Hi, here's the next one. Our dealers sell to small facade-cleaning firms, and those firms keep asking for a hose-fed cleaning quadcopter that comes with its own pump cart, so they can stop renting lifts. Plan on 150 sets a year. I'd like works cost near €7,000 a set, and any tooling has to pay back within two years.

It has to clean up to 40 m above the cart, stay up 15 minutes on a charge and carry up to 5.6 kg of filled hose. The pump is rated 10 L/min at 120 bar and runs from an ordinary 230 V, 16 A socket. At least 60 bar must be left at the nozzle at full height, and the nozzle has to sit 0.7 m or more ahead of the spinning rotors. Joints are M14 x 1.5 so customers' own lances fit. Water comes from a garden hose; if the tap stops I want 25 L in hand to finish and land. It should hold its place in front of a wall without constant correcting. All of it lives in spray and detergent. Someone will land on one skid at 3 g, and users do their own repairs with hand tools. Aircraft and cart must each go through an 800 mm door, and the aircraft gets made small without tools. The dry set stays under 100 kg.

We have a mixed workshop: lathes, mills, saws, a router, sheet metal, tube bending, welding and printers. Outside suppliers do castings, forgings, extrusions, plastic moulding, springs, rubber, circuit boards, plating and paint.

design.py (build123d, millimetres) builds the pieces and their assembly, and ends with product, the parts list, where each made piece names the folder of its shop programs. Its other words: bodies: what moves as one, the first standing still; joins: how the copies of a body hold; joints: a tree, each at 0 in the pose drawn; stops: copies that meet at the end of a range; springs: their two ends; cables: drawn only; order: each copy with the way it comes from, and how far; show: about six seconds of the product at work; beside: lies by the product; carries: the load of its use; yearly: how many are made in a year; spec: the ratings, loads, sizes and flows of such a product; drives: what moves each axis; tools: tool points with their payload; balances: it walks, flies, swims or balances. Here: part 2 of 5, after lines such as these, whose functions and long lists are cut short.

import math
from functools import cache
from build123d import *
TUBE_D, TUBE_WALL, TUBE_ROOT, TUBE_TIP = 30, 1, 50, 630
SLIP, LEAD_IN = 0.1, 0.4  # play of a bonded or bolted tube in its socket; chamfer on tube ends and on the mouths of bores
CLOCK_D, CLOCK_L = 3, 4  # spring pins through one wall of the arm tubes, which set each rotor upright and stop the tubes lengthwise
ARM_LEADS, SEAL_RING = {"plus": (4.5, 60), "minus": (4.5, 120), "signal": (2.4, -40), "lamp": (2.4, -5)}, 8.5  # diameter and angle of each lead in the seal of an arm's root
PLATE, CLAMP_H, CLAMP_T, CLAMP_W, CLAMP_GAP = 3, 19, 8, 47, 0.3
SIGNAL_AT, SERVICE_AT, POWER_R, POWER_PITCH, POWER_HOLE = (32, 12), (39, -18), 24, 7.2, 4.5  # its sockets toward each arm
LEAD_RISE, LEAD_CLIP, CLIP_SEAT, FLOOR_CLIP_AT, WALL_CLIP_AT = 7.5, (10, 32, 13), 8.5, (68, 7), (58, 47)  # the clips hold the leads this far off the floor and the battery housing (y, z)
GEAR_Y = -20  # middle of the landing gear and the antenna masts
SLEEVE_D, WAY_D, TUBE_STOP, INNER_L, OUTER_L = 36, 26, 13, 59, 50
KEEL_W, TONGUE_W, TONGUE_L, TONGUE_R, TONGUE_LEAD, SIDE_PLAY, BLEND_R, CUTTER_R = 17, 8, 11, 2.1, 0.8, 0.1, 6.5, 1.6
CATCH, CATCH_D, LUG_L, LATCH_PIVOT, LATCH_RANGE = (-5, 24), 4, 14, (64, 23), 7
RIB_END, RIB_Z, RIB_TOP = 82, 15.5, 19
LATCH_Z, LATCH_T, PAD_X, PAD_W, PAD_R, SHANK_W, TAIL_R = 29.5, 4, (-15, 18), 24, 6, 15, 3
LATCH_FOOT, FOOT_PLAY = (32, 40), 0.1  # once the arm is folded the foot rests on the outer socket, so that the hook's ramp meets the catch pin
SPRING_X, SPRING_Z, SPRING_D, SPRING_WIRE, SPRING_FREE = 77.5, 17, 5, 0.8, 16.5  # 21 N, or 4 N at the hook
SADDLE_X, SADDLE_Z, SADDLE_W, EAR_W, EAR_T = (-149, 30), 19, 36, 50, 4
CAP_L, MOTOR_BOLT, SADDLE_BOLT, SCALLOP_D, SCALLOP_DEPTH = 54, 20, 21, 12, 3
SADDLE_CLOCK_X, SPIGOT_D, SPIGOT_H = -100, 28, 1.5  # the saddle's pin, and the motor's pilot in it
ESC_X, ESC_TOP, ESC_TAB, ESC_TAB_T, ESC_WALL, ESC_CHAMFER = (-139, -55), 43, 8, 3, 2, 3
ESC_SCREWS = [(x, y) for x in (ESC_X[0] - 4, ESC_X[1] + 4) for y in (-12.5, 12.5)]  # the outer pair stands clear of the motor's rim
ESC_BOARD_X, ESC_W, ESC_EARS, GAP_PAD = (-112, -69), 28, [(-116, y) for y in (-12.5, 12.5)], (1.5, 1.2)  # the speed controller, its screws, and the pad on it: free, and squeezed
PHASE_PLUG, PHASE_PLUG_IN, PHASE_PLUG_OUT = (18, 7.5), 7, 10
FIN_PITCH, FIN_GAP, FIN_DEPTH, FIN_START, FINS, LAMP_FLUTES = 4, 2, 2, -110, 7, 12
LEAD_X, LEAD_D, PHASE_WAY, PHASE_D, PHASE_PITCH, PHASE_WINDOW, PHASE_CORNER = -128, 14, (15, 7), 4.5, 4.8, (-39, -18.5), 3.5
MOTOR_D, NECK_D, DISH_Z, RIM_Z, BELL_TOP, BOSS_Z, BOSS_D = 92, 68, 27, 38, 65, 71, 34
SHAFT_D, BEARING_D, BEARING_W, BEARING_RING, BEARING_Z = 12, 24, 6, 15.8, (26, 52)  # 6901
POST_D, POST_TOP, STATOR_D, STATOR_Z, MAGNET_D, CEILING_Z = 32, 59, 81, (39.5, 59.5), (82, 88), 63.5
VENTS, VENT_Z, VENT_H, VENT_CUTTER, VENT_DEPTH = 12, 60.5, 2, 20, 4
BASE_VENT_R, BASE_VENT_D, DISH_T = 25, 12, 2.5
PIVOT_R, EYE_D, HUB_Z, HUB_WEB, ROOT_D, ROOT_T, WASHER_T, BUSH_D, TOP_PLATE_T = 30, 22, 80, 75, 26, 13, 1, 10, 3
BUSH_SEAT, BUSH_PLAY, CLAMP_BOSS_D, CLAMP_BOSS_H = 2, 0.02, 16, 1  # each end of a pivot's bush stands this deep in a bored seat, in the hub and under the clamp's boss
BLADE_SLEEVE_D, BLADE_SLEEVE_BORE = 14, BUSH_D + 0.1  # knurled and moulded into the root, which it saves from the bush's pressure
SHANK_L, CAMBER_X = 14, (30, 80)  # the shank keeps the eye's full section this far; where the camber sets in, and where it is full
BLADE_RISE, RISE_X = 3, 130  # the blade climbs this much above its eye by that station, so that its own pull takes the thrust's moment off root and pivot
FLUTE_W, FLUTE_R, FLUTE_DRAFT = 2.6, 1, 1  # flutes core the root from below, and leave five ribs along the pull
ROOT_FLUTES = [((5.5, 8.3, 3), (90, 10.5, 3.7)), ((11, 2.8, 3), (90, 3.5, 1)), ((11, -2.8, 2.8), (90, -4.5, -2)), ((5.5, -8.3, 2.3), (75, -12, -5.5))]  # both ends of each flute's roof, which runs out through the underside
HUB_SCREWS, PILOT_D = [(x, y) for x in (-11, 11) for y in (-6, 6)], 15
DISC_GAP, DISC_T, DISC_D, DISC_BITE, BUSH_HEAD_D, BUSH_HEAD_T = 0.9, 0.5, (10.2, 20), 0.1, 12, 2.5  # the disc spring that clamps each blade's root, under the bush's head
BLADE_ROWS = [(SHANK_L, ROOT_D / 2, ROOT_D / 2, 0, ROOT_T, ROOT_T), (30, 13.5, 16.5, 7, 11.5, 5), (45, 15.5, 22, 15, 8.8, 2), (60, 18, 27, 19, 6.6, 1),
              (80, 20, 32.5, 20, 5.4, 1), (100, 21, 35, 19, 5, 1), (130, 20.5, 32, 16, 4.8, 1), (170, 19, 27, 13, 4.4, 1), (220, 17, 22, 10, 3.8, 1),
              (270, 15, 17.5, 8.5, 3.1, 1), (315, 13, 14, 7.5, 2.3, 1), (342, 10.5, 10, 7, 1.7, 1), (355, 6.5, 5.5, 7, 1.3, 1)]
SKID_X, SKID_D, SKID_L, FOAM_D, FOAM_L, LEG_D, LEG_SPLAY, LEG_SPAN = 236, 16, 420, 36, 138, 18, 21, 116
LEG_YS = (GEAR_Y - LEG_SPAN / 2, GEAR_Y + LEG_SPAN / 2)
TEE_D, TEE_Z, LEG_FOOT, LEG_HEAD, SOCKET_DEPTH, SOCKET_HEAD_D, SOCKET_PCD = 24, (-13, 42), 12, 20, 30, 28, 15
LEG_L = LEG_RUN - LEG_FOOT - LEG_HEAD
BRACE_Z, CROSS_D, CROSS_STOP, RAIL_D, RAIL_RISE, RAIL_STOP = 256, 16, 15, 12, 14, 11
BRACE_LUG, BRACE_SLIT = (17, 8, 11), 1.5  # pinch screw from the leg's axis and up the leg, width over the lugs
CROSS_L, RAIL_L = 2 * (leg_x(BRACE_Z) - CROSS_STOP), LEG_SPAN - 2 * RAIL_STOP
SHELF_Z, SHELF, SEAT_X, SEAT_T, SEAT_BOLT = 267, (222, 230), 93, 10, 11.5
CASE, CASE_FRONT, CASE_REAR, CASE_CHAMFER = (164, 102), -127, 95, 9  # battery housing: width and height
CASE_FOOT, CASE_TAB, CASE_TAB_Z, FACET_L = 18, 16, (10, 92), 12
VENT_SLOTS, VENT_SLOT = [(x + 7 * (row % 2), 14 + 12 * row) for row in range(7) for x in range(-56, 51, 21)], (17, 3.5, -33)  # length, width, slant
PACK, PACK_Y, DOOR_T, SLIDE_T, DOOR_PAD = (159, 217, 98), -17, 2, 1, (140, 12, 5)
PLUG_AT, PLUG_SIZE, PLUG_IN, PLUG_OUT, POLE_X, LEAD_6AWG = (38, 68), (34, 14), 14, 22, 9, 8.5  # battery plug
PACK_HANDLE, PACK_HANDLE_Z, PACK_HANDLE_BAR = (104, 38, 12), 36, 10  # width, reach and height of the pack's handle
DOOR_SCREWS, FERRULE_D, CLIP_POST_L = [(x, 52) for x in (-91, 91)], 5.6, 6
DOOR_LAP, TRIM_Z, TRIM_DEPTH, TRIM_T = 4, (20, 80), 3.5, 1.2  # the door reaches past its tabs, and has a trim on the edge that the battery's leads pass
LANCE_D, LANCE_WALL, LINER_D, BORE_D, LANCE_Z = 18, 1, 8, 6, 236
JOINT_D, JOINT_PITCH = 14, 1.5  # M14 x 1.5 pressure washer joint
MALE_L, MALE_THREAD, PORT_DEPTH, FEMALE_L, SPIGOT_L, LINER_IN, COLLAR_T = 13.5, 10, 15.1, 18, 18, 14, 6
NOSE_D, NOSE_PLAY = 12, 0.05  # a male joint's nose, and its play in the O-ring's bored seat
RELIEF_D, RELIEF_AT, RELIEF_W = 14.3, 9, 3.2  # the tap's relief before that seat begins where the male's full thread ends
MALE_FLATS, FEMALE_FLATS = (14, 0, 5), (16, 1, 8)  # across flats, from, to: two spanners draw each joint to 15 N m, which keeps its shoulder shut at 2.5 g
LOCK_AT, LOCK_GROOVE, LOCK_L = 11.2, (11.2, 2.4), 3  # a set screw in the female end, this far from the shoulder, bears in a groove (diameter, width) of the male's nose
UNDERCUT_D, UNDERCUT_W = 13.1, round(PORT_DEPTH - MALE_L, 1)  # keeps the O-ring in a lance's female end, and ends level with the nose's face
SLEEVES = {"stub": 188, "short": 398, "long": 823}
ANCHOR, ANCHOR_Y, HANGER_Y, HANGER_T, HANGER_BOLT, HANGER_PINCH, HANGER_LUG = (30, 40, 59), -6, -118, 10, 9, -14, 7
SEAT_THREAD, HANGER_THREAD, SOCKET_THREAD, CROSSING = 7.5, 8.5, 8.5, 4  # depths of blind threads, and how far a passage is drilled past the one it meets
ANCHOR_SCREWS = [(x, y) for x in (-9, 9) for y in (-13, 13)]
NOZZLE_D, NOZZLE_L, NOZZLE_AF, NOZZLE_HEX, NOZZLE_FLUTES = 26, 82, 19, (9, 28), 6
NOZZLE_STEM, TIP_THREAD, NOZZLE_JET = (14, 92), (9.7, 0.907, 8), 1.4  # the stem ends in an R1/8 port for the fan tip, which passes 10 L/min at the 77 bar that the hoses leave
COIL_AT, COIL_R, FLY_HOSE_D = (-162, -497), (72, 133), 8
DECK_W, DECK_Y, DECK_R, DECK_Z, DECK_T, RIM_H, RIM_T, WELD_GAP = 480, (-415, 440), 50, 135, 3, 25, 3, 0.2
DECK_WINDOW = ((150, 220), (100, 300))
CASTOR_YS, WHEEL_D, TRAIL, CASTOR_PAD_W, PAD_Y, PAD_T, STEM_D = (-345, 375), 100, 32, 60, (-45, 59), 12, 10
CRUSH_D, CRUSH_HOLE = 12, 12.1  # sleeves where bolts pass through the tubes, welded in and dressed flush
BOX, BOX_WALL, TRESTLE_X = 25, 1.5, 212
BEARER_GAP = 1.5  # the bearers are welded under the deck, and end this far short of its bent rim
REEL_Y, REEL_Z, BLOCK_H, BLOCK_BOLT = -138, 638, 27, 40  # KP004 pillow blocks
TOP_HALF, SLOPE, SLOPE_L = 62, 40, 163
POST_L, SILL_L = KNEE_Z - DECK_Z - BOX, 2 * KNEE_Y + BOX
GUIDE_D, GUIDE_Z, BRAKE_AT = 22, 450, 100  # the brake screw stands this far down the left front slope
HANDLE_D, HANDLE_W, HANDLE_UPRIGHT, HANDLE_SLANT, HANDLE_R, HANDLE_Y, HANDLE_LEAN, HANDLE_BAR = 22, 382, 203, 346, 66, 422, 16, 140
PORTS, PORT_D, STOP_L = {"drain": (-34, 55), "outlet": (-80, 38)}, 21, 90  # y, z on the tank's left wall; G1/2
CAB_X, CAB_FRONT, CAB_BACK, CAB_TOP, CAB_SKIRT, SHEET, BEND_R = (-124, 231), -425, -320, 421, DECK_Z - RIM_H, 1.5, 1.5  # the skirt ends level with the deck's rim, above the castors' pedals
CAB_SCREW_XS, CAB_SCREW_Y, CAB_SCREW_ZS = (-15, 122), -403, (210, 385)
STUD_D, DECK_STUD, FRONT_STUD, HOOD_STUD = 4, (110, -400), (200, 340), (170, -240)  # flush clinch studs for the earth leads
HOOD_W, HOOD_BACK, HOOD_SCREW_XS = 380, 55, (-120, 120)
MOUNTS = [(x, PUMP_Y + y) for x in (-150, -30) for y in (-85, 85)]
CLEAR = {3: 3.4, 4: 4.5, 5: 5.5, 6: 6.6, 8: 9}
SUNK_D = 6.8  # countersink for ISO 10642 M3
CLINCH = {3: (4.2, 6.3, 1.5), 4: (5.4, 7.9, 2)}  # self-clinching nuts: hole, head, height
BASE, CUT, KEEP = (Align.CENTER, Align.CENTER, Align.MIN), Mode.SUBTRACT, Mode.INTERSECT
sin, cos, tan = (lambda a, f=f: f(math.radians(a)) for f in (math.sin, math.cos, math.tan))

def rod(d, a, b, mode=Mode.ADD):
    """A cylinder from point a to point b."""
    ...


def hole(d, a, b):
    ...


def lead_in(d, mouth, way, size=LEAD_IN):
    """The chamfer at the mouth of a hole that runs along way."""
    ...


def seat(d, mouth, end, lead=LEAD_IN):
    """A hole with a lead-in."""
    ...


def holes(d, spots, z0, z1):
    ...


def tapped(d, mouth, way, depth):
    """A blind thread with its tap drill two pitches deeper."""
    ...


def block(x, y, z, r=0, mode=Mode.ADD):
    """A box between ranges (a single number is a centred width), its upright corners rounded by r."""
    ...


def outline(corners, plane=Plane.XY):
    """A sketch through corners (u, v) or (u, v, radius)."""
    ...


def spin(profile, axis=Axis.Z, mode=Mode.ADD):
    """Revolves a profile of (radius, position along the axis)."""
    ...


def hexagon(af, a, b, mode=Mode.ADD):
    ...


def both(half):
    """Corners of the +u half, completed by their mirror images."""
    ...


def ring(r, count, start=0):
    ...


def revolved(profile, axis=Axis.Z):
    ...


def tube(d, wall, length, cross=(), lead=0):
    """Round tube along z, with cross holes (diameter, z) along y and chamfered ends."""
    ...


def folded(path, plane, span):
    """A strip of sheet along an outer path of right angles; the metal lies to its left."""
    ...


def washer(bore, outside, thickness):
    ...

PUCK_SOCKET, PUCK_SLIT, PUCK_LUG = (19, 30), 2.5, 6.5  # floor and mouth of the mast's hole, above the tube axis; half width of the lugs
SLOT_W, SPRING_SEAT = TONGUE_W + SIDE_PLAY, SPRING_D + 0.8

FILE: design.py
HOOK_FACE, HOOK_TIP, HOOK_W = CATCH[0] - CATCH_D / 2 - 0.2, 20.5, TONGUE_W - 0.2
LATCH_HEEL = RIB_TOP + (RIB_END - LATCH_PIVOT[0]) * tan(LATCH_RANGE)  # meets the rib when the hook is free


def make_latch():
    """A hook with a ramp that drops over the catch pin. Pressing the tail lifts it, once a hand has taken the arm's weight off it."""
    top, (x, z), throat, sole, (toe, heel) = LATCH_Z + LATCH_T, LATCH_PIVOT, CATCH[1] + CATCH_D / 2, SLEEVE_D / 2 + FOOT_PLAY, LATCH_FOOT
    with BuildPart() as p:
        block((PAD_X[0], RIB_END), HOOK_W, (sole, top))
        extrude(outline([(PAD_X[0], -PAD_W / 2, PAD_R), (PAD_X[1], -PAD_W / 2), (PAD_X[1], -SHANK_W / 2), (RIB_END, -SHANK_W / 2, TAIL_R),
                         (RIB_END, SHANK_W / 2, TAIL_R), (PAD_X[1], SHANK_W / 2), (PAD_X[1], PAD_W / 2), (PAD_X[0], PAD_W / 2, PAD_R)], Plane.XY.offset(LATCH_Z)), LATCH_T)
        extrude(outline([(PAD_X[0], top, 2), (PAD_X[0], LATCH_Z - 2), (HOOK_FACE - 1.5, HOOK_TIP), (HOOK_FACE, HOOK_TIP), (HOOK_FACE, throat, 1.6),
                         (toe - 3, throat, 4), (toe, sole), (heel, sole), (heel + 3, throat, 4),
                         (x - 14, throat, 4), (x - 4, z - 3.6, 3), (x + 3, z - 3.6, 3), (x + 7, LATCH_HEEL, 3), (RIB_END, LATCH_HEEL), (RIB_END, top, 3)], Plane.XZ),
                PAD_W, both=True, mode=KEEP)
        hole(CATCH_D + 0.05, (x, -PAD_W, z), (x, PAD_W, z))
        holes(SPRING_SEAT, [(SPRING_X, 0)], RIB_TOP, LATCH_Z)
    return p.part


def make_latch_spring():
    return tube(SPRING_D, SPRING_WIRE, LATCH_Z - SPRING_Z)


# ---------------------------------------------------------------- drive
MOTOR_SCREWS = [(x, y) for x in (-MOTOR_BOLT, MOTOR_BOLT) for y in (-MOTOR_BOLT, MOTOR_BOLT)]
SADDLE_SCREWS = [(0, -SADDLE_BOLT), (0, SADDLE_BOLT)]  # they keep the saddle clamped while the motor is off
EAR_START, ESC_THREAD, SPIGOT_SEAT = -SADDLE_X[1], 6.5, (SPIGOT_D + SLIP, SADDLE_Z - SPIGOT_H - 0.3)


def saddle_section():
    with BuildSketch(Plane.YZ) as s:
        add(outline(both([(15.5, 5, 0.5), (SADDLE_W / 2, 11, 2), (SADDLE_W / 2, SADDLE_Z - EAR_T), (EAR_W / 2, SADDLE_Z - EAR_T, 0.5), (EAR_W / 2, SADDLE_Z, 0.5)])))
        Circle(TUBE_D / 2, mode=CUT)
    return s.sketch


def make_motor_saddle():
    """Lies on the tube and carries the motor and its controller."""
    with BuildPart() as p:
        extrude(saddle_section().moved(Pos(SADDLE_X[0], 0, 0)), SADDLE_X[1] - SADDLE_X[0])
        for s in (-1, 1):
            extrude(outline([(SADDLE_X[0] - 1, s * SADDLE_W / 2), (EAR_START, s * SADDLE_W / 2, 5.5), (EAR_START, s * EAR_W), (SADDLE_X[0] - 1, s * EAR_W)]), SADDLE_Z, mode=CUT)
        holes(CLEAR[4], MOTOR_SCREWS, 0, SADDLE_Z)
        for x, y in ESC_SCREWS + ESC_EARS:
            tapped(3, (x, y, SADDLE_Z), (0, 0, -1), ESC_THREAD)
        holes(3, SADDLE_SCREWS, 0, SADDLE_Z)
        holes(LEAD_D, [(LEAD_X, 0)], 0, SADDLE_Z)
        holes(CLOCK_D, [(SADDLE_CLOCK_X, 0)], 0, SADDLE_Z)
        seat(SPIGOT_SEAT[0], (0, 0, SADDLE_Z), (0, 0, SPIGOT_SEAT[1]))
    return p.part


def make_motor_cap():
    """A short length of the saddle's profile, which closes the clamp from below; three lugs a side."""
    reach = (EAR_W + SCALLOP_D) / 2 - SCALLOP_DEPTH
    with BuildPart() as p:
        extrude(saddle_section(), CAP_L / 2, both=True)
        holes(SCALLOP_D, both([(MOTOR_BOLT / 2, -reach), (MOTOR_BOLT / 2, reach)]), 0, SADDLE_Z)
        holes(CLEAR[4], MOTOR_SCREWS, 0, SADDLE_Z)
        holes(CLEAR[3], SADDLE_SCREWS, 0, SADDLE_Z)
    return p.part


FIN_YS = [(k - (FINS - 1) / 2) * FIN_PITCH for k in range(FINS)]
ESC_CEILING, ESC_CORNER = ESC_TOP - FIN_DEPTH - 2, 4.5


def make_controller_housing():
    """A finned lid that goes on last and lifts straight off, with the motor in place."""
    x0, x1 = ESC_X
    with BuildPart() as p:
        block(ESC_X, SADDLE_W, (SADDLE_Z, ESC_TOP), 4)
        chamfer(p.edges().group_by(Axis.Z)[-1], ESC_CHAMFER)
        block((x0 - ESC_TAB, x1 + ESC_TAB), SADDLE_W, (SADDLE_Z, SADDLE_Z + ESC_TAB_T), 3)
        block((x0 + ESC_WALL, x1 - ESC_WALL), SADDLE_W - 2 * ESC_WALL, (SADDLE_Z, ESC_CEILING), ESC_CORNER, CUT)
        block((x1 - 10, x1 + 20), PHASE_WAY[0], (SADDLE_Z, SADDLE_Z + PHASE_WAY[1]), mode=CUT)
        with BuildSketch(Plane.XY.offset(ESC_TOP)):  # cooling fins
            with Locations(*[((FIN_START + x1) / 2, y) for y in FIN_YS]):
                SlotCenterToCenter(x1 - FIN_START, FIN_GAP)
        extrude(amount=-FIN_DEPTH, mode=CUT)
        holes(CLEAR[3], ESC_SCREWS, SADDLE_Z, SADDLE_Z + ESC_TAB_T)
    return p.part


PHASE_Z, PHASE_YS, ESC_ROOF, POWER_Z = SADDLE_Z + 0.5 + PHASE_PLUG[1] / 2, (-PHASE_PITCH, 0, PHASE_PITCH), ESC_CEILING - GAP_PAD[1], SADDLE_Z + 13


def phase_section(grow, x):
    """Two bevelled corners key the plug."""
    w, h = PHASE_PLUG[0] / 2 + grow, PHASE_PLUG[1] / 2 + grow
    return outline(both([(w, PHASE_Z - h), (w, PHASE_Z + h - 2), (w - 2, PHASE_Z + h)]), Plane.YZ.offset(x))


def make_speed_controller():
    """A potted block, screwed to the saddle, with its heat spreader on top and a socket in each end; both lie open while the housing is off."""
    x0, x1 = ESC_BOARD_X
    with BuildPart() as p:
        block(ESC_BOARD_X, ESC_W, (SADDLE_Z, ESC_ROOF), 2)
        for x, y in ESC_EARS:
            block((x - 3.5, x0 + 3), (y - 3, y + 3), (SADDLE_Z, SADDLE_Z + ESC_TAB_T), 2)
        holes(CLEAR[3], ESC_EARS, SADDLE_Z, SADDLE_Z + ESC_TAB_T)
        extrude(phase_section(-1, x1), -PHASE_PLUG_IN, mode=CUT)
        for y in (-POWER_PITCH / 2, POWER_PITCH / 2):
            hole(ARM_LEADS["plus"][0], (x0, y, POWER_Z), (x0 + 8, y, POWER_Z))
    return p.part


def make_phase_plug():
    """On the motor's three leads. It lies on the saddle, and the controller is slid onto it."""
    x = ESC_BOARD_X[1]
    with BuildPart() as p:
        extrude(phase_section(-0.98, x), -PHASE_PLUG_IN)
        extrude(phase_section(0.5, x), PHASE_PLUG_OUT)
        for y in PHASE_YS:
            hole(PHASE_D, (x + 2, y, PHASE_Z), (x + PHASE_PLUG_OUT, y, PHASE_Z))
    return p.part


def make_gap_pad():
    """Leads the controller's heat into the finned housing."""
    with BuildPart() as p:
        block((ESC_BOARD_X[0] + 2, ESC_BOARD_X[1] - 2), ESC_W - 4, (ESC_ROOF, ESC_ROOF + GAP_PAD[0]))
    return p.part


def snap_bush(d, bore, length):
    """A nylon bush for a hole of diameter d; its flange lies on z = 0."""
    return revolved([(bore / 2, -length), (d / 2 + 0.02, -length), (d / 2 + 0.02, 0), (d / 2 + 1, 0), (d / 2 + 1, 1), (bore / 2, 1)])


def make_lamp():
    """A clear lens, fluted to spread its light."""
    with BuildPart() as p:
        spin([(0, -10), (13.9, -10), (13.9, 0), (TUBE_D / 2, 0), (TUBE_D / 2, 12), (11, 24, 4), (0, 24)], Axis.X)
        for y, z in ring(1, LAMP_FLUTES):
            hole(3, (3, 15.9 * y, 15.9 * z), (23, 12 * y, 12 * z))
    return p.part


SEAT_R, LAND_R, SPIGOT_Z = BEARING_D / 2 - 0.005, 10.5, SADDLE_Z - SPIGOT_H  # seats N7
BASE_OUTSIDE = [(NECK_D / 2 - 0.5, SADDLE_Z), (NECK_D / 2, SADDLE_Z + 0.5), (NECK_D / 2, DISH_Z), (MOTOR_D / 2 - 1, DISH_Z), (MOTOR_D / 2, DISH_Z + 1), (MOTOR_D / 2, RIM_Z),
                (POST_D / 2 + 2, RIM_Z), (POST_D / 2 + 2, STATOR_Z[0]), (POST_D / 2, STATOR_Z[0]), (POST_D / 2, POST_TOP - 0.5), (POST_D / 2 - 0.5, POST_TOP)]
BASE_INSIDE = [(SEAT_R + 0.5, POST_TOP), (SEAT_R, POST_TOP - 0.5), (SEAT_R, BEARING_Z[1]), (LAND_R, BEARING_Z[1]), (LAND_R, BEARING_Z[0] + BEARING_W),
               (SEAT_R, BEARING_Z[0] + BEARING_W), (SEAT_R, SPIGOT_Z + 0.5), (SEAT_R + 0.5, SPIGOT_Z)]
BASE_SPIGOT = [(SPIGOT_D / 2 - LEAD_IN, SPIGOT_Z), (SPIGOT_D / 2, SPIGOT_Z + LEAD_IN), (SPIGOT_D / 2, SADDLE_Z)]
DISH_R, BASE_VENTS = (POST_D / 2 + 2, MOTOR_D / 2 - 2), ring(BASE_VENT_R, 4, -90)[:3]


def make_motor_base():
    with BuildPart() as p:
        spin(BASE_SPIGOT + BASE_OUTSIDE + BASE_INSIDE)
        spin([(DISH_R[0], DISH_Z + DISH_T), (DISH_R[1], DISH_Z + DISH_T), (DISH_R[1], RIM_Z), (DISH_R[0], RIM_Z)], mode=CUT)
        holes(4, MOTOR_SCREWS, SADDLE_Z, RIM_Z)
        holes(BASE_VENT_D, BASE_VENTS, SADDLE_Z, RIM_Z)
        block(PHASE_WINDOW, PHASE_WAY[0], (SADDLE_Z, RIM_Z), PHASE_CORNER, CUT)  # way for the phase leads
    return p.part


def make_stator():
    """36 wound teeth on a laminated ring."""
    z0, z1 = STATOR_Z
    with BuildPart() as p:
        with BuildSketch(Plane.XY.offset(z0)):
            Circle(STATOR_D / 2)
            with PolarLocations(STATOR_D / 2, 36):
                Rectangle(5, 1.6, mode=CUT)
            Circle((POST_D + 0.05) / 2, mode=CUT)
        extrude(amount=z1 - z0)
        spin([(25, z0 - 1), (27, z0 - 3), (35.5, z0 - 3), (37.5, z0 - 1), (37.5, z1 + 1), (35.5, z1 + 3), (27, z1 + 3), (25, z1 + 1)])
    return p.part


MAGNET_Z = (RIM_Z + 0.5, VENT_Z - 0.5)


def make_magnet_ring():
    return revolved([(MAGNET_D[0] / 2, MAGNET_Z[0]), (MAGNET_D[1] / 2 - 0.025, MAGNET_Z[0]), (MAGNET_D[1] / 2 - 0.025, MAGNET_Z[1]), (MAGNET_D[0] / 2, MAGNET_Z[1])])


BELL_OUTSIDE = [(MOTOR_D / 2, MAGNET_Z[0]), (MOTOR_D / 2, BELL_TOP - 0.5), (MOTOR_D / 2 - 0.5, BELL_TOP), (BOSS_D / 2 + 2, BELL_TOP + 2.5), (BOSS_D / 2, BOSS_Z)]
BELL_INSIDE = [(SHAFT_D / 2, BOSS_Z), (SHAFT_D / 2, CEILING_Z), (MAGNET_D[1] / 2 - 1, CEILING_Z), (MAGNET_D[1] / 2 - 1, MAGNET_Z[1]), (MAGNET_D[1] / 2, MAGNET_Z[1]),
               (MAGNET_D[1] / 2, MAGNET_Z[0] + 0.4), (MAGNET_D[1] / 2 + 0.4, MAGNET_Z[0])]
VENT_R = MOTOR_D / 2 + VENT_CUTTER / 2 - VENT_DEPTH


def make_motor_bell():
    with BuildPart() as p:
        spin(BELL_OUTSIDE + BELL_INSIDE)
        lead_in(SHAFT_D, (0, 0, BOSS_Z), (0, 0, -1))
        holes(3, HUB_SCREWS, CEILING_Z, BOSS_Z)
        holes(VENT_CUTTER, ring(VENT_R, VENTS), VENT_Z, VENT_Z + VENT_H)
    return p.part


RETAINER_THREAD = 10
SHAFT_FOOT = BEARING_Z[0] + 0.4  # short of the retainer, whose screw clamps both inner rings and their spacers
SHAFT_PROFILE = [(SHAFT_D / 2 - 0.5, SHAFT_FOOT), (SHAFT_D / 2, SHAFT_FOOT + 0.5), (SHAFT_D / 2, CEILING_Z - 0.5), (SHAFT_D / 2 + 0.02, CEILING_Z), (SHAFT_D / 2 + 0.02, BOSS_Z),
                 (PILOT_D / 2, BOSS_Z), (PILOT_D / 2, BOSS_Z + 2.5), (PILOT_D / 2 - 0.5, BOSS_Z + 3)]


def make_motor_shaft():
    """Pressed into the bell from above; its head centres the hub."""
    with BuildPart() as p:
        spin([(0, SHAFT_FOOT), *SHAFT_PROFILE, (0, BOSS_Z + 3)])
        tapped(5, (0, 0, SHAFT_FOOT), (0, 0, 1), RETAINER_THREAD)
    return p.part


BUSH_BORE, SPACER_BORE = 5.1, SHAFT_D + 0.1
SPACER_L, RETAINER_T, BUSH_L = CEILING_Z - BEARING_Z[1] - BEARING_W, 2, BUSH_SEAT + ROOT_T + 2 * WASHER_T + DISC_GAP + BUSH_HEAD_T
INNER_SPACER_L = BEARING_Z[1] - BEARING_Z[0] - BEARING_W


def make_bell_spacer():
    return washer(SPACER_BORE, PILOT_D, SPACER_L)


def make_bearing_spacer():
    """Matched to the land between the base's two seats, so that the balls carry none of the screw's force."""
    return washer(SPACER_BORE, PILOT_D, INNER_SPACER_L)


def make_retainer():
    return washer(CLEAR[5], PILOT_D, RETAINER_T)


BUSH_R, BUSH_HEAD_R, BUSH_Z = (BUSH_D - BUSH_PLAY) / 2, (BUSH_HEAD_D - BUSH_PLAY) / 2, HUB_Z - BUSH_SEAT
BUSH_PROFILE = [(BUSH_R - 0.3, 0), (BUSH_R, 0.3), (BUSH_R, BUSH_L - BUSH_HEAD_T), (BUSH_HEAD_R, BUSH_L - BUSH_HEAD_T), (BUSH_HEAD_R, BUSH_L - 0.3), (BUSH_HEAD_R - 0.3, BUSH_L)]
CLAMP_Z, CLAMP_TOP, SEAT_LEAD = BUSH_Z + BUSH_L - BUSH_SEAT, TOP_PLATE_T + CLAMP_BOSS_H, 0.3

def make_pivot_bush():
    """Its foot and its head pass the blade's pull, 2.8 kN at 4,800 rpm, into hub and clamp by form; the bolt, at 3 N m, only holds the stack together."""
    return revolved([(BUSH_BORE / 2, 0), *BUSH_PROFILE, (BUSH_BORE / 2, BUSH_L)])


def make_friction_washer():
    return washer(BUSH_D + 0.3, EYE_D, WASHER_T)


def make_disc_spring():
    """1.15 high when free; at 0.9 it presses with 190 N, over twice a blade's lift, and gives it about 0.6 N m of friction."""
    inner, outer, top = DISC_D[0] / 2, DISC_D[1] / 2, DISC_GAP
    return revolved([(inner, top - DISC_T), (outer, -DISC_BITE), (outer, DISC_T - DISC_BITE), (inner, top)])


PIVOTS = [(-PIVOT_R, 0), (PIVOT_R, 0)]
CLAMP_HOLES, CLAMP_HOLE_D = [(-9, 0), (9, 0)], 4


def make_hub():
    with BuildPart() as p:
        with BuildSketch(Plane.XY.offset(BOSS_Z)):
            SlotCenterToCenter(2 * PIVOT_R, EYE_D)
        extrude(amount=HUB_WEB - BOSS_Z)
        for x, y in PIVOTS:
            rod(EYE_D, (x, y, HUB_WEB), (x, y, HUB_Z))
            seat(BUSH_D, (x, y, HUB_Z), (x, y, BUSH_Z), SEAT_LEAD)
        holes(5, PIVOTS, BOSS_Z, HUB_Z)
        holes(CLEAR[3], HUB_SCREWS, BOSS_Z, HUB_Z)
        seat(PILOT_D + 0.05, (0, 0, BOSS_Z), (0, 0, HUB_Z))
    return p.part


def make_blade_clamp():
    """Ties the heads of the two bushes together."""
    with BuildPart() as p:
        with BuildSketch() as s:
            Rectangle(2 * PIVOT_R, 14)
            with Locations(*PIVOTS):
                Circle(EYE_D / 2)
            fillet([v for v in s.vertices() if abs(abs(v.Y) - 7) < 0.01], 10)
        extrude(amount=TOP_PLATE_T)
        for x, y in PIVOTS:
            rod(CLAMP_BOSS_D, (x, y, TOP_PLATE_T), (x, y, CLAMP_TOP))
            seat(BUSH_HEAD_D, (x, y, 0), (x, y, BUSH_SEAT), SEAT_LEAD)
        holes(CLEAR[5], PIVOTS, 0, CLAMP_TOP)
        holes(CLAMP_HOLE_D, CLAMP_HOLES, 0, TOP_PLATE_T)
    return p.part


def ramp(x, start, end):
    return min(max((x - start) / (end - start), 0), 1)


def chord_z(x, y, pitch):
    """Height of the blade's chord above the middle of its eye."""
    return BLADE_RISE * ramp(x, SHANK_L, RISE_X) + y * tan(pitch)


def aerofoil(x, lead, trail, pitch, thick, edge):
    """A section of the blade, with blunt edges: alike on both faces at the root, further out full above and nearly flat below."""
    def side(share):
        spots = [(lead - u * (lead + trail), u) for u in (0, 0.04, 0.14, 0.32, 0.55, 0.8, 1)]
        return [Vector(x, y, chord_z(x, y, pitch) + math.copysign(edge / 2, share) + share * (thick - edge) * 2.6 * u ** 0.5 * (1 - u)) for y, u in spots]
    upper_share = 0.5 + 0.25 * ramp(x, *CAMBER_X)
    upper, lower = side(upper_share), side(upper_share - 1)
    steps = list(range(len(upper)))
    return Face(Wire([Edge.make_spline(upper, parameters=steps), Edge.make_line(upper[-1], lower[-1]), Edge.make_spline(lower[::-1], parameters=steps), Edge.make_line(lower[0], upper[0])]))


def root_flute(start, end):
    """The steel that cores one flute: drafted, with round ends and a rounded roof."""
    a, b = Vector(*start[:2]), Vector(*end[:2])
    roof = Vector(end) - Vector(start)
    with BuildPart() as p:
        with BuildSketch(Plane.XY.offset(-ROOT_T / 2 - 1)):
            SlotCenterPoint((a + b) / 2, b, FLUTE_W)
        extrude(amount=ROOT_T + 1, taper=FLUTE_DRAFT)
        split(bisect_by=Plane(start, z_dir=roof.cross(Vector(0, 0, 1).cross(roof))), keep=Keep.BOTTOM)
        fillet(p.faces().filter_by(GeomType.PLANE).sort_by(Axis.Z)[-1].edges(), FLUTE_R)
    return p.part


def make_anticlockwise_blade():
    """Gated at the root's end, so that the melt meets on the side of the eye that the bush does not load."""
    flutes = [root_flute(*ends) for ends in ROOT_FLUTES]
    with BuildPart() as p:
        with BuildSketch(Plane.XY.offset(-ROOT_T / 2)):
            Circle(ROOT_D / 2)
            Rectangle(SHANK_L, ROOT_D, align=(Align.MIN, Align.CENTER))
        extrude(amount=ROOT_T)
        loft([aerofoil(*row) for row in BLADE_ROWS])
        Cylinder(BLADE_SLEEVE_D / 2, ROOT_T, mode=CUT)
        add(flutes, mode=CUT)
    return p.part


def make_blade_sleeve():
    return washer(BLADE_SLEEVE_BORE, BLADE_SLEEVE_D, ROOT_T)


def make_clockwise_blade():
    with BuildPart() as p:
        add(make_anticlockwise_blade())
        mirror(about=Plane.XZ, mode=Mode.REPLACE)
    return p.part


# ---------------------------------------------------------------- landing gear; z runs up the leg
LEG_BOLT = SOCKET_DEPTH / 2
SOCKET_END = -LEG_HEAD - SOCKET_DEPTH
SOCKET_OUTSIDE = [(TEE_D / 2 - 1, SOCKET_END), (TEE_D / 2, SOCKET_END + 1), (TEE_D / 2, -LEG_HEAD), (SOCKET_HEAD_D / 2, -LEG_HEAD + 4), (SOCKET_HEAD_D / 2, 6)]
SOCKET_FACE = Plane((0, 0, 0), x_dir=(cos(LEG_SPLAY), 0, -sin(LEG_SPLAY)), z_dir=(sin(LEG_SPLAY), 0, cos(LEG_SPLAY)))  # lies on the bottom plate
TEE_OUTSIDE = [(TEE_D / 2 - 3, TEE_Z[0]), (TEE_D / 2, TEE_Z[0] + 3), (TEE_D / 2, TEE_Z[1] - 1), (TEE_D / 2 - 1, TEE_Z[1])]


def make_leg_socket():
    with BuildPart() as p:
        spin([(0, SOCKET_END), *SOCKET_OUTSIDE, (0, 6)])
        split(bisect_by=SOCKET_FACE, keep=Keep.BOTTOM)
        seat(LEG_D + SLIP, (0, 0, SOCKET_END), (0, 0, -LEG_HEAD))
        hole(CLEAR[3], (0, -TEE_D, SOCKET_END + LEG_BOLT), (0, TEE_D, SOCKET_END + LEG_BOLT))
        for x, y in ring(SOCKET_PCD / 2, 3):
            tapped(4, SOCKET_FACE.from_local_coords((x, y, 0)), -SOCKET_FACE.z_dir, SOCKET_THREAD)
    return p.part


def make_skid_tee():
    with BuildPart() as p:
        spin([(0, TEE_Z[0]), *TEE_OUTSIDE, (0, TEE_Z[1])])
        seat(LEG_D + SLIP, (0, 0, TEE_Z[1]), (0, 0, LEG_FOOT))
        hole(SKID_D + SLIP, (0, -TEE_D, 0), (0, TEE_D, 0))
        hole(CLEAR[3], (0, -TEE_D, LEG_FOOT + LEG_BOLT), (0, TEE_D, LEG_FOOT + LEG_BOLT))
    return p.part


def make_leg():
    return tube(LEG_D, 1, LEG_L, [(CLEAR[3], LEG_BOLT), (CLEAR[3], LEG_L - LEG_BOLT)])


def make_skid():
    return tube(SKID_D, 1, SKID_L, lead=LEAD_IN)


def make_cross_tube():
    return tube(CROSS_D, 1, CROSS_L)


def make_side_rail():
    return tube(RAIL_D, 1, RAIL_L)


def make_foam_sleeve():
    return tube(FOAM_D, (FOAM_D - SKID_D - SLIP) / 2, FOAM_L)


def make_skid_plug():
    return revolved([(0, -10), (7.2, -10), (7.2, 0), (8, 0), (8, 2, 1), (0, 2)])


def make_brace_tee():
    """Pinches a leg, and is bonded to a cross tube (toward -x) and a side rail (toward +y)."""
    up, play, (reach, rise, width) = Vector(-sin(LEG_SPLAY), 0, cos(LEG_SPLAY)), 0.3, BRACE_LUG
    rail, side = up * (RAIL_RISE / cos(LEG_SPLAY)), Plane((0, 0, 0), x_dir=(0, -1, 0), z_dir=(-cos(LEG_SPLAY), 0, -sin(LEG_SPLAY)))
    with BuildPart() as p:
        rod(TEE_D + 1, up * -14, up * 30)
        rod(CROSS_D + 5, (0, 0, 0), (-38, 0, 0))
        rod(RAIL_D + 5, rail, rail + Vector(0, 30, 0))
        extrude(outline([(0, rise - 8), (reach + 4, rise - 8, 4), (reach + 4, rise + 8, 4), (0, rise + 8)], side), width / 2, both=True)
        extrude(outline([(0, -15), (reach + 5, -15), (reach + 5, 31), (0, 31)], side), BRACE_SLIT / 2, both=True, mode=CUT)
        hole(CLEAR[3], *[side.from_local_coords((reach, rise, s * width)) for s in (-1, 1)])
        seat(LEG_D + SLIP, up * 30, up * -15)
        lead_in(LEG_D + SLIP, up * -14, up)
        seat(CROSS_D + play, (-38, 0, 0), (-CROSS_STOP, 0, 0))
        seat(RAIL_D + play, rail + Vector(0, 30, 0), rail + Vector(0, RAIL_STOP, 0))
    return p.part


def make_mirrored_brace_tee():
    with BuildPart() as p:
        add(make_brace_tee())
        mirror(about=Plane.XZ, mode=Mode.REPLACE)
    return p.part


# ---------------------------------------------------------------- battery
SEATS = [(x, y) for x in (-SEAT_X, SEAT_X) for y in LEG_YS]
SEAT_SCREWS = [(x, y + v) for x, y in SEATS for v in (-SEAT_BOLT, SEAT_BOLT)]
LANCE_SCREWS = [(x, HANGER_Y) for x in (-HANGER_BOLT, HANGER_BOLT)] + [(x, ANCHOR_Y + y) for x, y in ANCHOR_SCREWS]
SHELF_WINDOWS = [((x - 20, x + 20), (y - 32, y + 32)) for x in (-44, 44) for y in (GEAR_Y - 48, GEAR_Y + 48)]


def make_shelf_seat():
    top = SHELF_Z - BRACE_Z
    with BuildPart() as p:
        extrude(outline(both([(8, -top, 4), (15.5, -1, 3), (15.5, top, 0.5)]), Plane.YZ), SEAT_T / 2, both=True)
        for s in (-1, 1):
            seat(CROSS_D + SLIP, (s * SEAT_T / 2, 0, 0), (0, 0, 0))
        for y in (-SEAT_BOLT, SEAT_BOLT):
            tapped(3, (0, y, top), (0, 0, -1), SEAT_THREAD)
    return p.part


def make_battery_shelf():
    w, l = SHELF[0] / 2, SHELF[1] / 2
    quarter = [(w, -l, 12), (w, -LEG_SPAN / 2 - 20, 6), (w + 11, -LEG_SPAN / 2 - 12, 4), (w + 11, -LEG_SPAN / 2 + 12, 4), (w - 9, -LEG_SPAN / 2 + 22, 6)]
    with BuildPart() as p:
        extrude(outline(both([(x, GEAR_Y + y, r) for x, y, r in quarter] + [(x, GEAR_Y - y, r) for x, y, r in quarter[::-1]])), PLATE)
        for xs, ys in SHELF_WINDOWS:
            block(xs, ys, (0, PLATE), 8, CUT)
        holes(CLEAR[3], SEAT_SCREWS, 0, PLATE)
        with Locations(*[(x, y, PLATE) for x, y in LANCE_SCREWS]):
            CounterSinkHole(CLEAR[3] / 2, SUNK_D / 2, counter_sink_angle=90)
    return p.part


SIDE_YS, FOOT_YS, BEND_OUT = (CASE_FRONT + CASE_CHAMFER + 1, CASE_REAR - SHEET - BEND_R), (LEG_YS[0] - 19, LEG_YS[1] + 19), SHEET + BEND_R
NOSE_X, FACET_Z = CASE[0] / 2 - CASE_CHAMFER, (BEND_OUT, CASE[1] - 2 * BEND_OUT)
NOSE_FLAT = NOSE_X - BEND_OUT * tan(22.5)
ROOF_CORNERS = both([(NOSE_FLAT, CASE_FRONT + BEND_OUT), (NOSE_FLAT, CASE_FRONT + BEND_OUT + 1), (CASE[0] / 2 - BEND_OUT - 1, SIDE_YS[0]), (CASE[0] / 2 - BEND_OUT, SIDE_YS[0]), (CASE[0] / 2 - BEND_OUT, SIDE_YS[1])])


def make_battery_housing():
    """A folded hood with slanted vents in its nose; the pack slides in from behind."""
    w, h, t = CASE[0] / 2, CASE[1], SHEET
    facet = Vector(NOSE_X, CASE_FRONT) + Vector(cos(45), sin(45)) * FACET_L
    with BuildPart() as p:
        folded([(w, BEND_OUT), (w, h), (0, h)], Plane.XZ, (-SIDE_YS[1], -SIDE_YS[0]))
        folded([(w + CASE_FOOT, t), (w, t), (w, 2 * BEND_OUT)], Plane.XZ, (-FOOT_YS[1], -FOOT_YS[0]))
        folded([(w, SIDE_YS[1] - 1), (w, CASE_REAR - t), (w + CASE_TAB, CASE_REAR - t)], Plane.XY, CASE_TAB_Z)
        extrude(outline([(0, CASE_FRONT), (NOSE_X, CASE_FRONT, BEND_OUT), (facet.X, facet.Y), (facet.X - t * sin(45), facet.Y + t * cos(45)), (NOSE_X - t * tan(22.5), CASE_FRONT + t, BEND_R),
                         (0, CASE_FRONT + t)], Plane.XY.offset(FACET_Z[0])), FACET_Z[1] - FACET_Z[0])
        mirror(about=Plane.YZ)
        folded([(SIDE_YS[0], h), (CASE_FRONT, h), (CASE_FRONT, FACET_Z[0])], Plane.YZ, (-NOSE_FLAT, NOSE_FLAT))
        extrude(outline(ROOF_CORNERS, Plane.XY.offset(h - t)), t)
        with BuildSketch(Plane.XZ.offset(-CASE_FRONT)):
            with Locations(*VENT_SLOTS):
                SlotOverall(*VENT_SLOT)
        extrude(amount=-t, mode=CUT)
        holes(CLEAR[3], SEAT_SCREWS, 0, t)
        for x, z in DOOR_SCREWS:
            hole(CLINCH[3][0], (x, CASE_REAR - t, z), (x, CASE_REAR, z))
        hole(CLINCH[3][0], (w - t, *WALL_CLIP_AT), (w, *WALL_CLIP_AT))
    return p.part


def make_battery_slide():
    """Covers the screw heads in the shelf; the pack slides on it."""
    with BuildPart() as p:
        block(PACK[0] - 4, (PACK_Y - PACK[1] / 2 + 2, PACK_Y + PACK[1] / 2 - 2), (0, SLIDE_T), 14)
        for xs, ys in SHELF_WINDOWS:
            block(xs, ys, (0, SLIDE_T), 8, CUT)
    return p.part


DOOR_EDGE = CASE[0] / 2 + CASE_TAB + DOOR_LAP


def make_battery_door():
    """Drawn flat: y is its height. The pack's handle and its plug stand out through it."""
    with BuildPart() as p:
        block(2 * DOOR_EDGE, (1, CASE[1]), (0, DOOR_T), 6)
        with BuildSketch():
            with Locations(PLUG_AT):
                RectangleRounded(PLUG_SIZE[0] + 10, PLUG_SIZE[1] + 10, 4)
            with Locations((0, SLIDE_T + PACK_HANDLE_Z)):
                RectangleRounded(PACK_HANDLE[0] + 6, PACK_HANDLE[2] + 6, 3)
            with Locations(*[(x, 74) for x in range(-66, 5, 14)]):
                SlotOverall(38, 4, 90)
        extrude(amount=DOOR_T, mode=CUT)
        holes(FERRULE_D, DOOR_SCREWS, 0, DOOR_T)
    return p.part


def make_edge_trim():
    with BuildPart() as p:
        block((-TRIM_DEPTH, TRIM_T), (-TRIM_T, DOOR_T + TRIM_T), TRIM_Z, 1)
        block((-TRIM_DEPTH, 0), (0, DOOR_T), TRIM_Z, mode=CUT)
    return p.part


def make_door_pad():
    """Presses the pack against the housing's nose."""
    with BuildPart() as p:
        block(DOOR_PAD[0], (-DOOR_PAD[2], 0), (0, DOOR_PAD[1]))
    return p.part


def make_door_ferrule():
    """Clinched in the door; it keeps its screw."""
    return revolved([(1.6, -0.9), (FERRULE_D / 2, -0.9), (FERRULE_D / 2, 0), (4, 0), (4, 5), (1.6, 5)])


def make_door_screw():
    return revolved([(0, -6), (1.1, -6), (1.5, -5.6), (1.5, 5), (4.1, 5), (4.1, 1), (5.3, 1), (5.3, 8, 1), (0, 8)])


def plug_section(grow):
    """Two bevelled corners key the plug."""
    w, h = PLUG_SIZE[0] / 2 + grow, PLUG_SIZE[1] / 2 + grow
    return outline([(-w, -h + 3), (-w + 3, -h), (w, -h, 1), (w, h, 1), (-w + 3, h), (-w, h - 3)], Plane.XZ)


def make_battery():
    """Its bevelled nose leads it into the housing; a handle on its back draws it out."""
    (w, reach, h), back, bar = PACK_HANDLE, PACK[1] / 2, PACK_HANDLE_BAR
    level = (PACK_HANDLE_Z - h / 2, PACK_HANDLE_Z + h / 2)
    with BuildPart() as handle:
        block(w, (0, back + reach), level, bar + 2)
        block(w - 2 * bar, (0, back + reach - bar), level, 4, CUT)
    with BuildPart() as p:
        block(PACK[0], PACK[1], (0, PACK[2]))
        chamfer(p.edges().filter_by(Axis.Z).group_by(Axis.Y)[0], CASE_CHAMFER)
        chamfer(p.edges().group_by(Axis.Z)[-1] + p.edges().group_by(Axis.Z)[0], 2)
        add(handle.part)
        extrude(plug_section(0).moved(Pos(PLUG_AT[0], back, PLUG_AT[1] - SLIDE_T)), PLUG_IN, mode=CUT)
    return p.part


def make_battery_plug():
    with BuildPart() as p:
        extrude(plug_section(0.02), PLUG_IN)
        extrude(plug_section(2), -PLUG_OUT)
        for x in (-POLE_X, POLE_X):
            hole(LEAD_6AWG, (x, -PLUG_IN, 0), (x, PLUG_OUT, 0))
    return p.part


# ---------------------------------------------------------------- lance; z runs toward the nozzle
SPIGOT_R, LINER_R = (LANCE_D - 2 * LANCE_WALL - SLIP) / 2, (LINER_D + SLIP) / 2
SPIGOT = [(LINER_R, -SPIGOT_L), (SPIGOT_R - 0.5, -SPIGOT_L), (SPIGOT_R, 0.5 - SPIGOT_L), (SPIGOT_R, 0), (LANCE_D / 2, 0)]
LINER_SEAT = [(BORE_D / 2, LINER_IN - SPIGOT_L), (LINER_R, LINER_IN - SPIGOT_L)]
CORE_R = (JOINT_D - JOINT_PITCH) / 2
RING_SEAT_D, RING_SEAT_AT = NOSE_D + NOSE_PLAY, RELIEF_AT + RELIEF_W


def male_joint(z):
    """Relief, M14 thread and the nose that presses the O-ring, from a shoulder at z."""
    return [(5.9, z), (5.9, z + 2.5), (JOINT_D / 2, z + 2.5), (JOINT_D / 2, z + MALE_THREAD - 1), (NOSE_D / 2, z + MALE_THREAD), (NOSE_D / 2, z + MALE_L)]


def seated_port(mouth, way):
    """An M14 port whose O-ring lies in a bored seat; the nose enters the seat, and leaves the ring no gap to be pressed into."""
    mouth, way = Vector(mouth), Vector(way)
    hole(JOINT_D, mouth, mouth + way * RELIEF_AT)
    hole(RELIEF_D, mouth + way * RELIEF_AT, mouth + way * RING_SEAT_AT)
    hole(RING_SEAT_D, mouth, mouth + way * PORT_DEPTH)


MALE_PROFILE = [*SPIGOT[:3], (SPIGOT_R, COLLAR_T), *male_joint(COLLAR_T), (BORE_D / 2, COLLAR_T + MALE_L), *LINER_SEAT]
FEMALE_PROFILE = [*SPIGOT, (LANCE_D / 2, FEMALE_L - 0.5), (LANCE_D / 2 - 0.5, FEMALE_L), (BORE_D / 2, FEMALE_L), *LINER_SEAT]
LINERS = {name: length - 2 * (SPIGOT_L - LINER_IN) for name, length in SLEEVES.items()}


def spanner_flats(af, z0, z1):
    for s in (-1, 1):
        block(tuple(sorted((s * af / 2, s * LANCE_D))), LANCE_D, (z0, z1), mode=CUT)


def make_male_end():
    """No wider than the sleeve's bore; its flats and its shoulder stand proud of the sleeve. The lip beyond the nose's groove cannot pass the lock screw."""
    (d, width), z = LOCK_GROOVE, COLLAR_T + LOCK_AT
    with BuildPart() as p:
        spin(MALE_PROFILE)
        spin([(d / 2, z - width / 2), (JOINT_D / 2, z - width / 2), (JOINT_D / 2, z + width / 2), (d / 2, z + width / 2)], mode=CUT)
        spanner_flats(*MALE_FLATS)
    return p.part


def make_female_end():
    """Knurled for the hand, with flats for a spanner; an undercut behind the seat keeps the O-ring while the lance is apart. The seat's lead-in clears the lock screw's mark on the nose."""
    floor = FEMALE_L - PORT_DEPTH
    with BuildPart() as p:
        spin(FEMALE_PROFILE)
        seated_port((0, 0, FEMALE_L), (0, 0, -1))
        lead_in(RING_SEAT_D, (0, 0, FEMALE_L - RING_SEAT_AT), (0, 0, -1))
        holes(UNDERCUT_D, [(0, 0)], floor, floor + UNDERCUT_W)
        spanner_flats(*FEMALE_FLATS)
        hole(3, (0, 0, FEMALE_L - LOCK_AT), (0, LANCE_D, FEMALE_L - LOCK_AT))
    return p.part


def make_lance_lock():
    """ISO 4026, backed out while the lance is apart."""
    with BuildPart() as p:
        spin([(0, -LOCK_L), (1.14, -LOCK_L), (1.5, 0.36 - LOCK_L), (1.5, 0), (0, 0)])
        hexagon(1.5, (0, 0, -1.2), (0, 0, 0), CUT)
    return p.part


def make_stub_sleeve():
    return tube(LANCE_D, LANCE_WALL, SLEEVES["stub"])


def make_short_sleeve():
    return tube(LANCE_D, LANCE_WALL, SLEEVES["short"])


def make_long_sleeve():
    return tube(LANCE_D, LANCE_WALL, SLEEVES["long"])


def make_stub_liner():
    return tube(LINER_D, 1, LINERS["stub"])


def make_short_liner():
    return tube(LINER_D, 1, LINERS["short"])


def make_long_liner():
    return tube(LINER_D, 1, LINERS["long"])


def make_lance_hanger():
    """A slit collar, pinched on the stub after that is screwed into the anchor."""
    top, foot = SHELF_Z - LANCE_Z, HANGER_PINCH - 4
    with BuildPart() as p:
        extrude(outline(both([(HANGER_LUG, foot, 1), (HANGER_LUG, -10, 5.5), (13, -4, 8), (13, top, 0.5)]), Plane.XZ), HANGER_T / 2, both=True)
        for s in (-1, 1):
            seat(LANCE_D + SLIP, (0, s * HANGER_T / 2, 0), (0, 0, 0))
        block(PUCK_SLIT, HANGER_T, (foot, 0), mode=CUT)
        hole(CLEAR[3], (HANGER_LUG, 0, HANGER_PINCH), (0, 0, HANGER_PINCH))
        hole(3, (0, 0, HANGER_PINCH), (-HANGER_LUG, 0, HANGER_PINCH))
        for x in (-HANGER_BOLT, HANGER_BOLT):
            tapped(3, (x, 0, top), (0, 0, -1), HANGER_THREAD)
    return p.part


ANCHOR_TOP = SHELF_Z - LANCE_Z
ANCHOR_FOOT, INLET_Y = ANCHOR_TOP - ANCHOR[2], 6


def make_hose_anchor():
    """Takes the hose's pull under the centre of gravity and turns the water into the lance."""
    with BuildPart() as p:
        block(ANCHOR[0], ANCHOR[1], (ANCHOR_FOOT, ANCHOR_TOP), 2)
        seated_port((0, -ANCHOR[1] / 2, 0), (0, 1, 0))
        seated_port((0, INLET_Y, ANCHOR_FOOT), (0, 0, 1))
        hole(BORE_D, (0, -ANCHOR[1] / 2, 0), (0, INLET_Y + CROSSING, 0))
        hole(BORE_D, (0, INLET_Y, ANCHOR_FOOT), (0, INLET_Y, CROSSING))
        for x, y in ANCHOR_SCREWS:
            tapped(3, (x, y, ANCHOR_TOP), (0, 0, -1), HANGER_THREAD)
    return p.part


def make_quick_plug():
    """1/4 inch quick plug on an M14 joint."""
    with BuildPart() as p:
        spin([(5.9, -22), (5.9, -17), (4.6, -15.5), (4.6, -13), (5.9, -11.5), (5.9, -5), (7.5, -5), (7.5, 0), *male_joint(0), (BORE_D / 2, MALE_L), (BORE_D / 2, -22)])
        hexagon(15, (0, 0, -5), (0, 0, 0))
        holes(BORE_D, [(0, 0)], -22, 0)
    return p.part


def make_quick_coupler():
    """1/4 inch quick coupler with a seated M14 port at z = 0."""
    with BuildPart() as p:
        spin([(BORE_D / 2, 0), (8.5, 0), (8.5, 17), (9, 17), (9, 23), (8.2, 24), (9, 25), (9, 33), (8, 34), (6, 34), (6, 19), (BORE_D / 2, 19)])
        seated_port((0, 0, 0), (0, 0, 1))
    return p.part


NOZZLE_NECK = [(8.5, 0), (9, 0.5), (9, NOZZLE_HEX[0])]
NOZZLE_SPIGOT = [(NOZZLE_STEM[0] / 2, NOZZLE_HEX[1]), (NOZZLE_STEM[0] / 2, NOZZLE_STEM[1] - 0.5), (NOZZLE_STEM[0] / 2 - 0.5, NOZZLE_STEM[1])]
SHROUD = [(11, 0), (NOZZLE_D / 2, 16, 60), (NOZZLE_D / 2, 38, 60), (11.8, 56), (11.2, 56.5), (11.2, NOZZLE_L, 1.5)]
SHROUD_MOUTH, FLUTE_D, FLUTE_DEPTH, TIP_L = (19, NOZZLE_STEM[1] - NOZZLE_HEX[1] - 2), 6, 1.4, 13


def make_nozzle_body():
    (d, pitch, depth), end = TIP_THREAD, NOZZLE_STEM[1]
    with BuildPart() as p:
        spin([(0, 0), *NOZZLE_NECK, (NOZZLE_NECK[-1][0], NOZZLE_HEX[1]), *NOZZLE_SPIGOT, (0, end)])
        hexagon(NOZZLE_AF, *[(0, 0, z) for z in NOZZLE_HEX])
        seated_port((0, 0, 0), (0, 0, 1))
        holes(BORE_D, [(0, 0)], 0, end)
        holes(d, [(0, 0)], end - depth, end)
        holes(round(d - pitch, 1), [(0, 0)], end - depth - 2 * pitch, end)
    return p.part


def make_fan_tip():
    """A V-slot across the domed end of its bore spreads the jet by 25 degrees: 660 wide at 1.5 m."""
    d, _, depth = TIP_THREAD
    with BuildPart() as p:
        spin([(0, 1.5 - depth), (d / 2, 1.5 - depth), (d / 2, 0), (5, 0), (5, TIP_L - 0.5), (4.5, TIP_L), (0, TIP_L)])
        hexagon(13, (0, 0, 0), (0, 0, 8))
        spin([(0, -depth), (BORE_D / 2, -depth), (BORE_D / 2, 4), (NOZZLE_JET / 2, 8), (NOZZLE_JET / 2, TIP_L - 1.5), (0, TIP_L - 0.8)], mode=CUT)
        extrude(outline(both([(0.3, TIP_L - 3), (1.4, TIP_L)]), Plane.XZ), 5, both=True, mode=CUT)
    return p.part


def make_nozzle_shroud():
    """A fluted grip, whose mouth guards the tip."""
    (mouth, floor), bore = SHROUD_MOUTH, NOZZLE_STEM[0] + 0.3
    with BuildPart() as p:
        spin([(0, 0), *SHROUD, (0, NOZZLE_L)])
        seat(bore, (0, 0, 0), (0, 0, floor))
        holes(mouth, [(0, 0)], floor, NOZZLE_L)
        holes(FLUTE_D, ring((NOZZLE_D + FLUTE_D) / 2 - FLUTE_DEPTH, NOZZLE_FLUTES, 30), 0, NOZZLE_L)
    return p.part


def bundle(centres, d):
    """The section of hose turns that lie against each other."""
    with BuildSketch(Plane.XZ) as s:
        with Locations(*centres):
            RegularPolygon(d / 2, 12)
    return Face(s.sketch.faces()[0].outer_wire())


COIL_LAYERS, COIL_STEP = (6, 7, 8, 7, 6), 7.6
COIL_H = (len(COIL_LAYERS) - 1) * COIL_STEP * cos(30) + FLY_HOSE_D


def make_flying_hose():
    with BuildPart() as p:
        revolve(bundle([(sum(COIL_R) / 2 + (k - (n - 1) / 2) * COIL_STEP, FLY_HOSE_D / 2 + 1 + row * COIL_STEP * cos(30)) for row, n in enumerate(COIL_LAYERS) for k in range(n)], FLY_HOSE_D), Axis.Z)
    return p.part


def make_coil_tie():
    mid, half = sum(COIL_R) / 2, (COIL_STEP * (max(COIL_LAYERS) - 1) + FLY_HOSE_D) / 2 + 0.3
    loop = lambda g: outline([(mid - half - g, 1 - g, 12 + g), (mid + half + g, 1 - g, 12 + g), (mid + half + g, COIL_H + 1 + g, 12 + g), (mid - half - g, COIL_H + 1 + g, 12 + g)], Plane.XZ)
    with BuildPart() as p:
        revolve((loop(1) - loop(0)).rotate(Axis.Z, -5), Axis.Z, 10)
    return p.part


def make_bend_guard(d, length, hose, lap):
    """Pushed over the hose and the ferrule of its end."""
    return revolved([(0, lap), (hose / 2, lap), (hose / 2, 0), (hose / 2 + 1, 0), (d / 2, length * 0.4), (d / 2, length), (4.5, length), (4.5, length - 10), (0, length - 10)], Axis.X)


def make_hose_end(d, length):
    """A swaged ferrule with its coupling."""
    return revolved([(3, -10), (4.5, -10), (4.5, 0), (6, 0), (6, length * 0.3), (5, length * 0.35), (5, length * 0.5), (d / 2, length * 0.55), (d / 2, length - 1), (d / 2 - 1, length), (3, length)], Axis.X)


# ---------------------------------------------------------------- cart frame
DECK_MID, DECK_HALF = sum(DECK_Y) / 2, (DECK_Y[1] - DECK_Y[0]) / 2
CAB_FEET = [(x, CAB_BACK + 12) for x in CAB_SCREW_XS]
HOOD_FEET = [(x, HOOD_BACK + 12) for x in HOOD_SCREW_XS]
BEARER_L = DECK_W - 2 * RIM_T - 2 * BEARER_GAP

def make_deck():
    inset = RIM_T + WELD_GAP
    with BuildPart() as p:
        block(DECK_W - 2 * inset, (DECK_Y[0] + inset, DECK_Y[1] - inset), (0, DECK_T), DECK_R - inset)
        for xs in (DECK_WINDOW[0], tuple(-x for x in DECK_WINDOW[0][::-1])):
            block(xs, DECK_WINDOW[1], (0, DECK_T), 15, CUT)
        holes(HANDLE_D + WELD_GAP, [(s * HANDLE_W / 2, HANDLE_Y) for s in (-1, 1)], 0, DECK_T)
        holes(CLEAR[6], MOUNTS, 0, DECK_T)
        holes(CLINCH[4][0], CAB_FEET + HOOD_FEET, 0, DECK_T)
        holes(STUD_D, [DECK_STUD], 0, DECK_T)
    return p.part


def make_deck_rim():
    """Half of the flat-bar edge: a U that opens toward +y."""
    w, end = DECK_W / 2, -WELD_GAP / 2
    with BuildPart() as p:
        extrude(outline(both([(w, -DECK_HALF, DECK_R), (w, end)])), RIM_H)
        extrude(outline(both([(w - RIM_T, RIM_T - DECK_HALF, DECK_R - RIM_T), (w - RIM_T, 1)])), RIM_H, mode=CUT)
    return p.part


def box_tube(length, mitres=(0, 0), across=(), through=()):
    """Square tube along z; a mitre moves its end by x tan(mitre); holes (diameter, z) run along y (across) or x (through)."""
    (m0, m1), r = mitres, BOX / 2
    with BuildPart() as p:
        block(BOX, BOX, (-BOX, length + BOX), 2)
        block(BOX - 2 * BOX_WALL, BOX - 2 * BOX_WALL, (-BOX, length + BOX), 2 - BOX_WALL, CUT)
        extrude(outline([(-BOX, -BOX * tan(m0)), (BOX, BOX * tan(m0)), (BOX, length + BOX * tan(m1)), (-BOX, length - BOX * tan(m1))], Plane.XZ), BOX, both=True, mode=KEEP)
        for d, z in across:
            hole(d, (0, -r, z), (0, r, z))
        for d, z in through:
            hole(d, (-r, 0, z), (r, 0, z))
    return p.part


# +x of a trestle's members points to its inside. length, mitres, holes across, holes through
MEMBERS = {"bearer": (BEARER_L, (0, 0), (), ()), "sill": (SILL_L, (0, 0), (), ()),
           "post": (POST_L, (0, -SLOPE / 2), ((CRUSH_HOLE, GUIDE_Z - DECK_Z - BOX),), ()),
           "slope": (SLOPE_L, (SLOPE / 2, SLOPE / 2 - 45), ((CLEAR[8], SLOPE_L - BRAKE_AT),), ()),
           "crown": (2 * TOP_HALF, (45 - SLOPE / 2, SLOPE / 2 - 45), (), ((CRUSH_HOLE, TOP_HALF - BLOCK_BOLT), (CRUSH_HOLE, TOP_HALF + BLOCK_BOLT)))}


def make_bearer():
    return box_tube(*MEMBERS["bearer"])


def make_sill():
    return box_tube(*MEMBERS["sill"])


def make_post():
    return box_tube(*MEMBERS["post"])


def make_slope():
    return box_tube(*MEMBERS["slope"])


def make_crown():
    return box_tube(*MEMBERS["crown"])


def make_crush_sleeve():
    return tube(CRUSH_D, BOX_WALL, BOX)


def make_tube_plug():
    inside = BOX - 2 * BOX_WALL + 0.04
    with BuildPart() as p:
        block(BOX, BOX, (0, 2), 2)
        block(inside, inside, (-12, 0), 1)
    return p.part


def make_castor_pad():
    with BuildPart() as p:
        block(CASTOR_PAD_W, PAD_Y, (0, PAD_T))
        holes(STEM_D, [(0, 0)], 0, PAD_T)
    return p.part


def make_tank_stop():
    with BuildPart() as p:
        block(STOP_L, RIM_T, (0, RIM_H))
    return p.part


HANDLE_WALL, HANDLE_BAR_D, HANDLE_BAR_WALL = 2.5, 16, 1.5
HANDLE_BAR_L = HANDLE_W - HANDLE_D - WELD_GAP
handle_at = lambda x, slant: (x, slant * sin(HANDLE_LEAN), HANDLE_UPRIGHT + slant * cos(HANDLE_LEAN))


def make_handle():
    w = HANDLE_W / 2
    with BuildPart() as p:
        with BuildLine() as path:
            FilletPolyline((-w, 0, 0), handle_at(-w, 0), handle_at(-w, HANDLE_SLANT), handle_at(w, HANDLE_SLANT), handle_at(w, 0), (w, 0, 0), radius=HANDLE_R)
        with BuildSketch(Plane((-w, 0, 0))):
            Circle(HANDLE_D / 2)
            Circle(HANDLE_D / 2 - HANDLE_WALL, mode=CUT)
        sweep(path=path.wire())
    return p.part


def make_handle_bar():
    return tube(HANDLE_BAR_D, HANDLE_BAR_WALL, HANDLE_BAR_L)
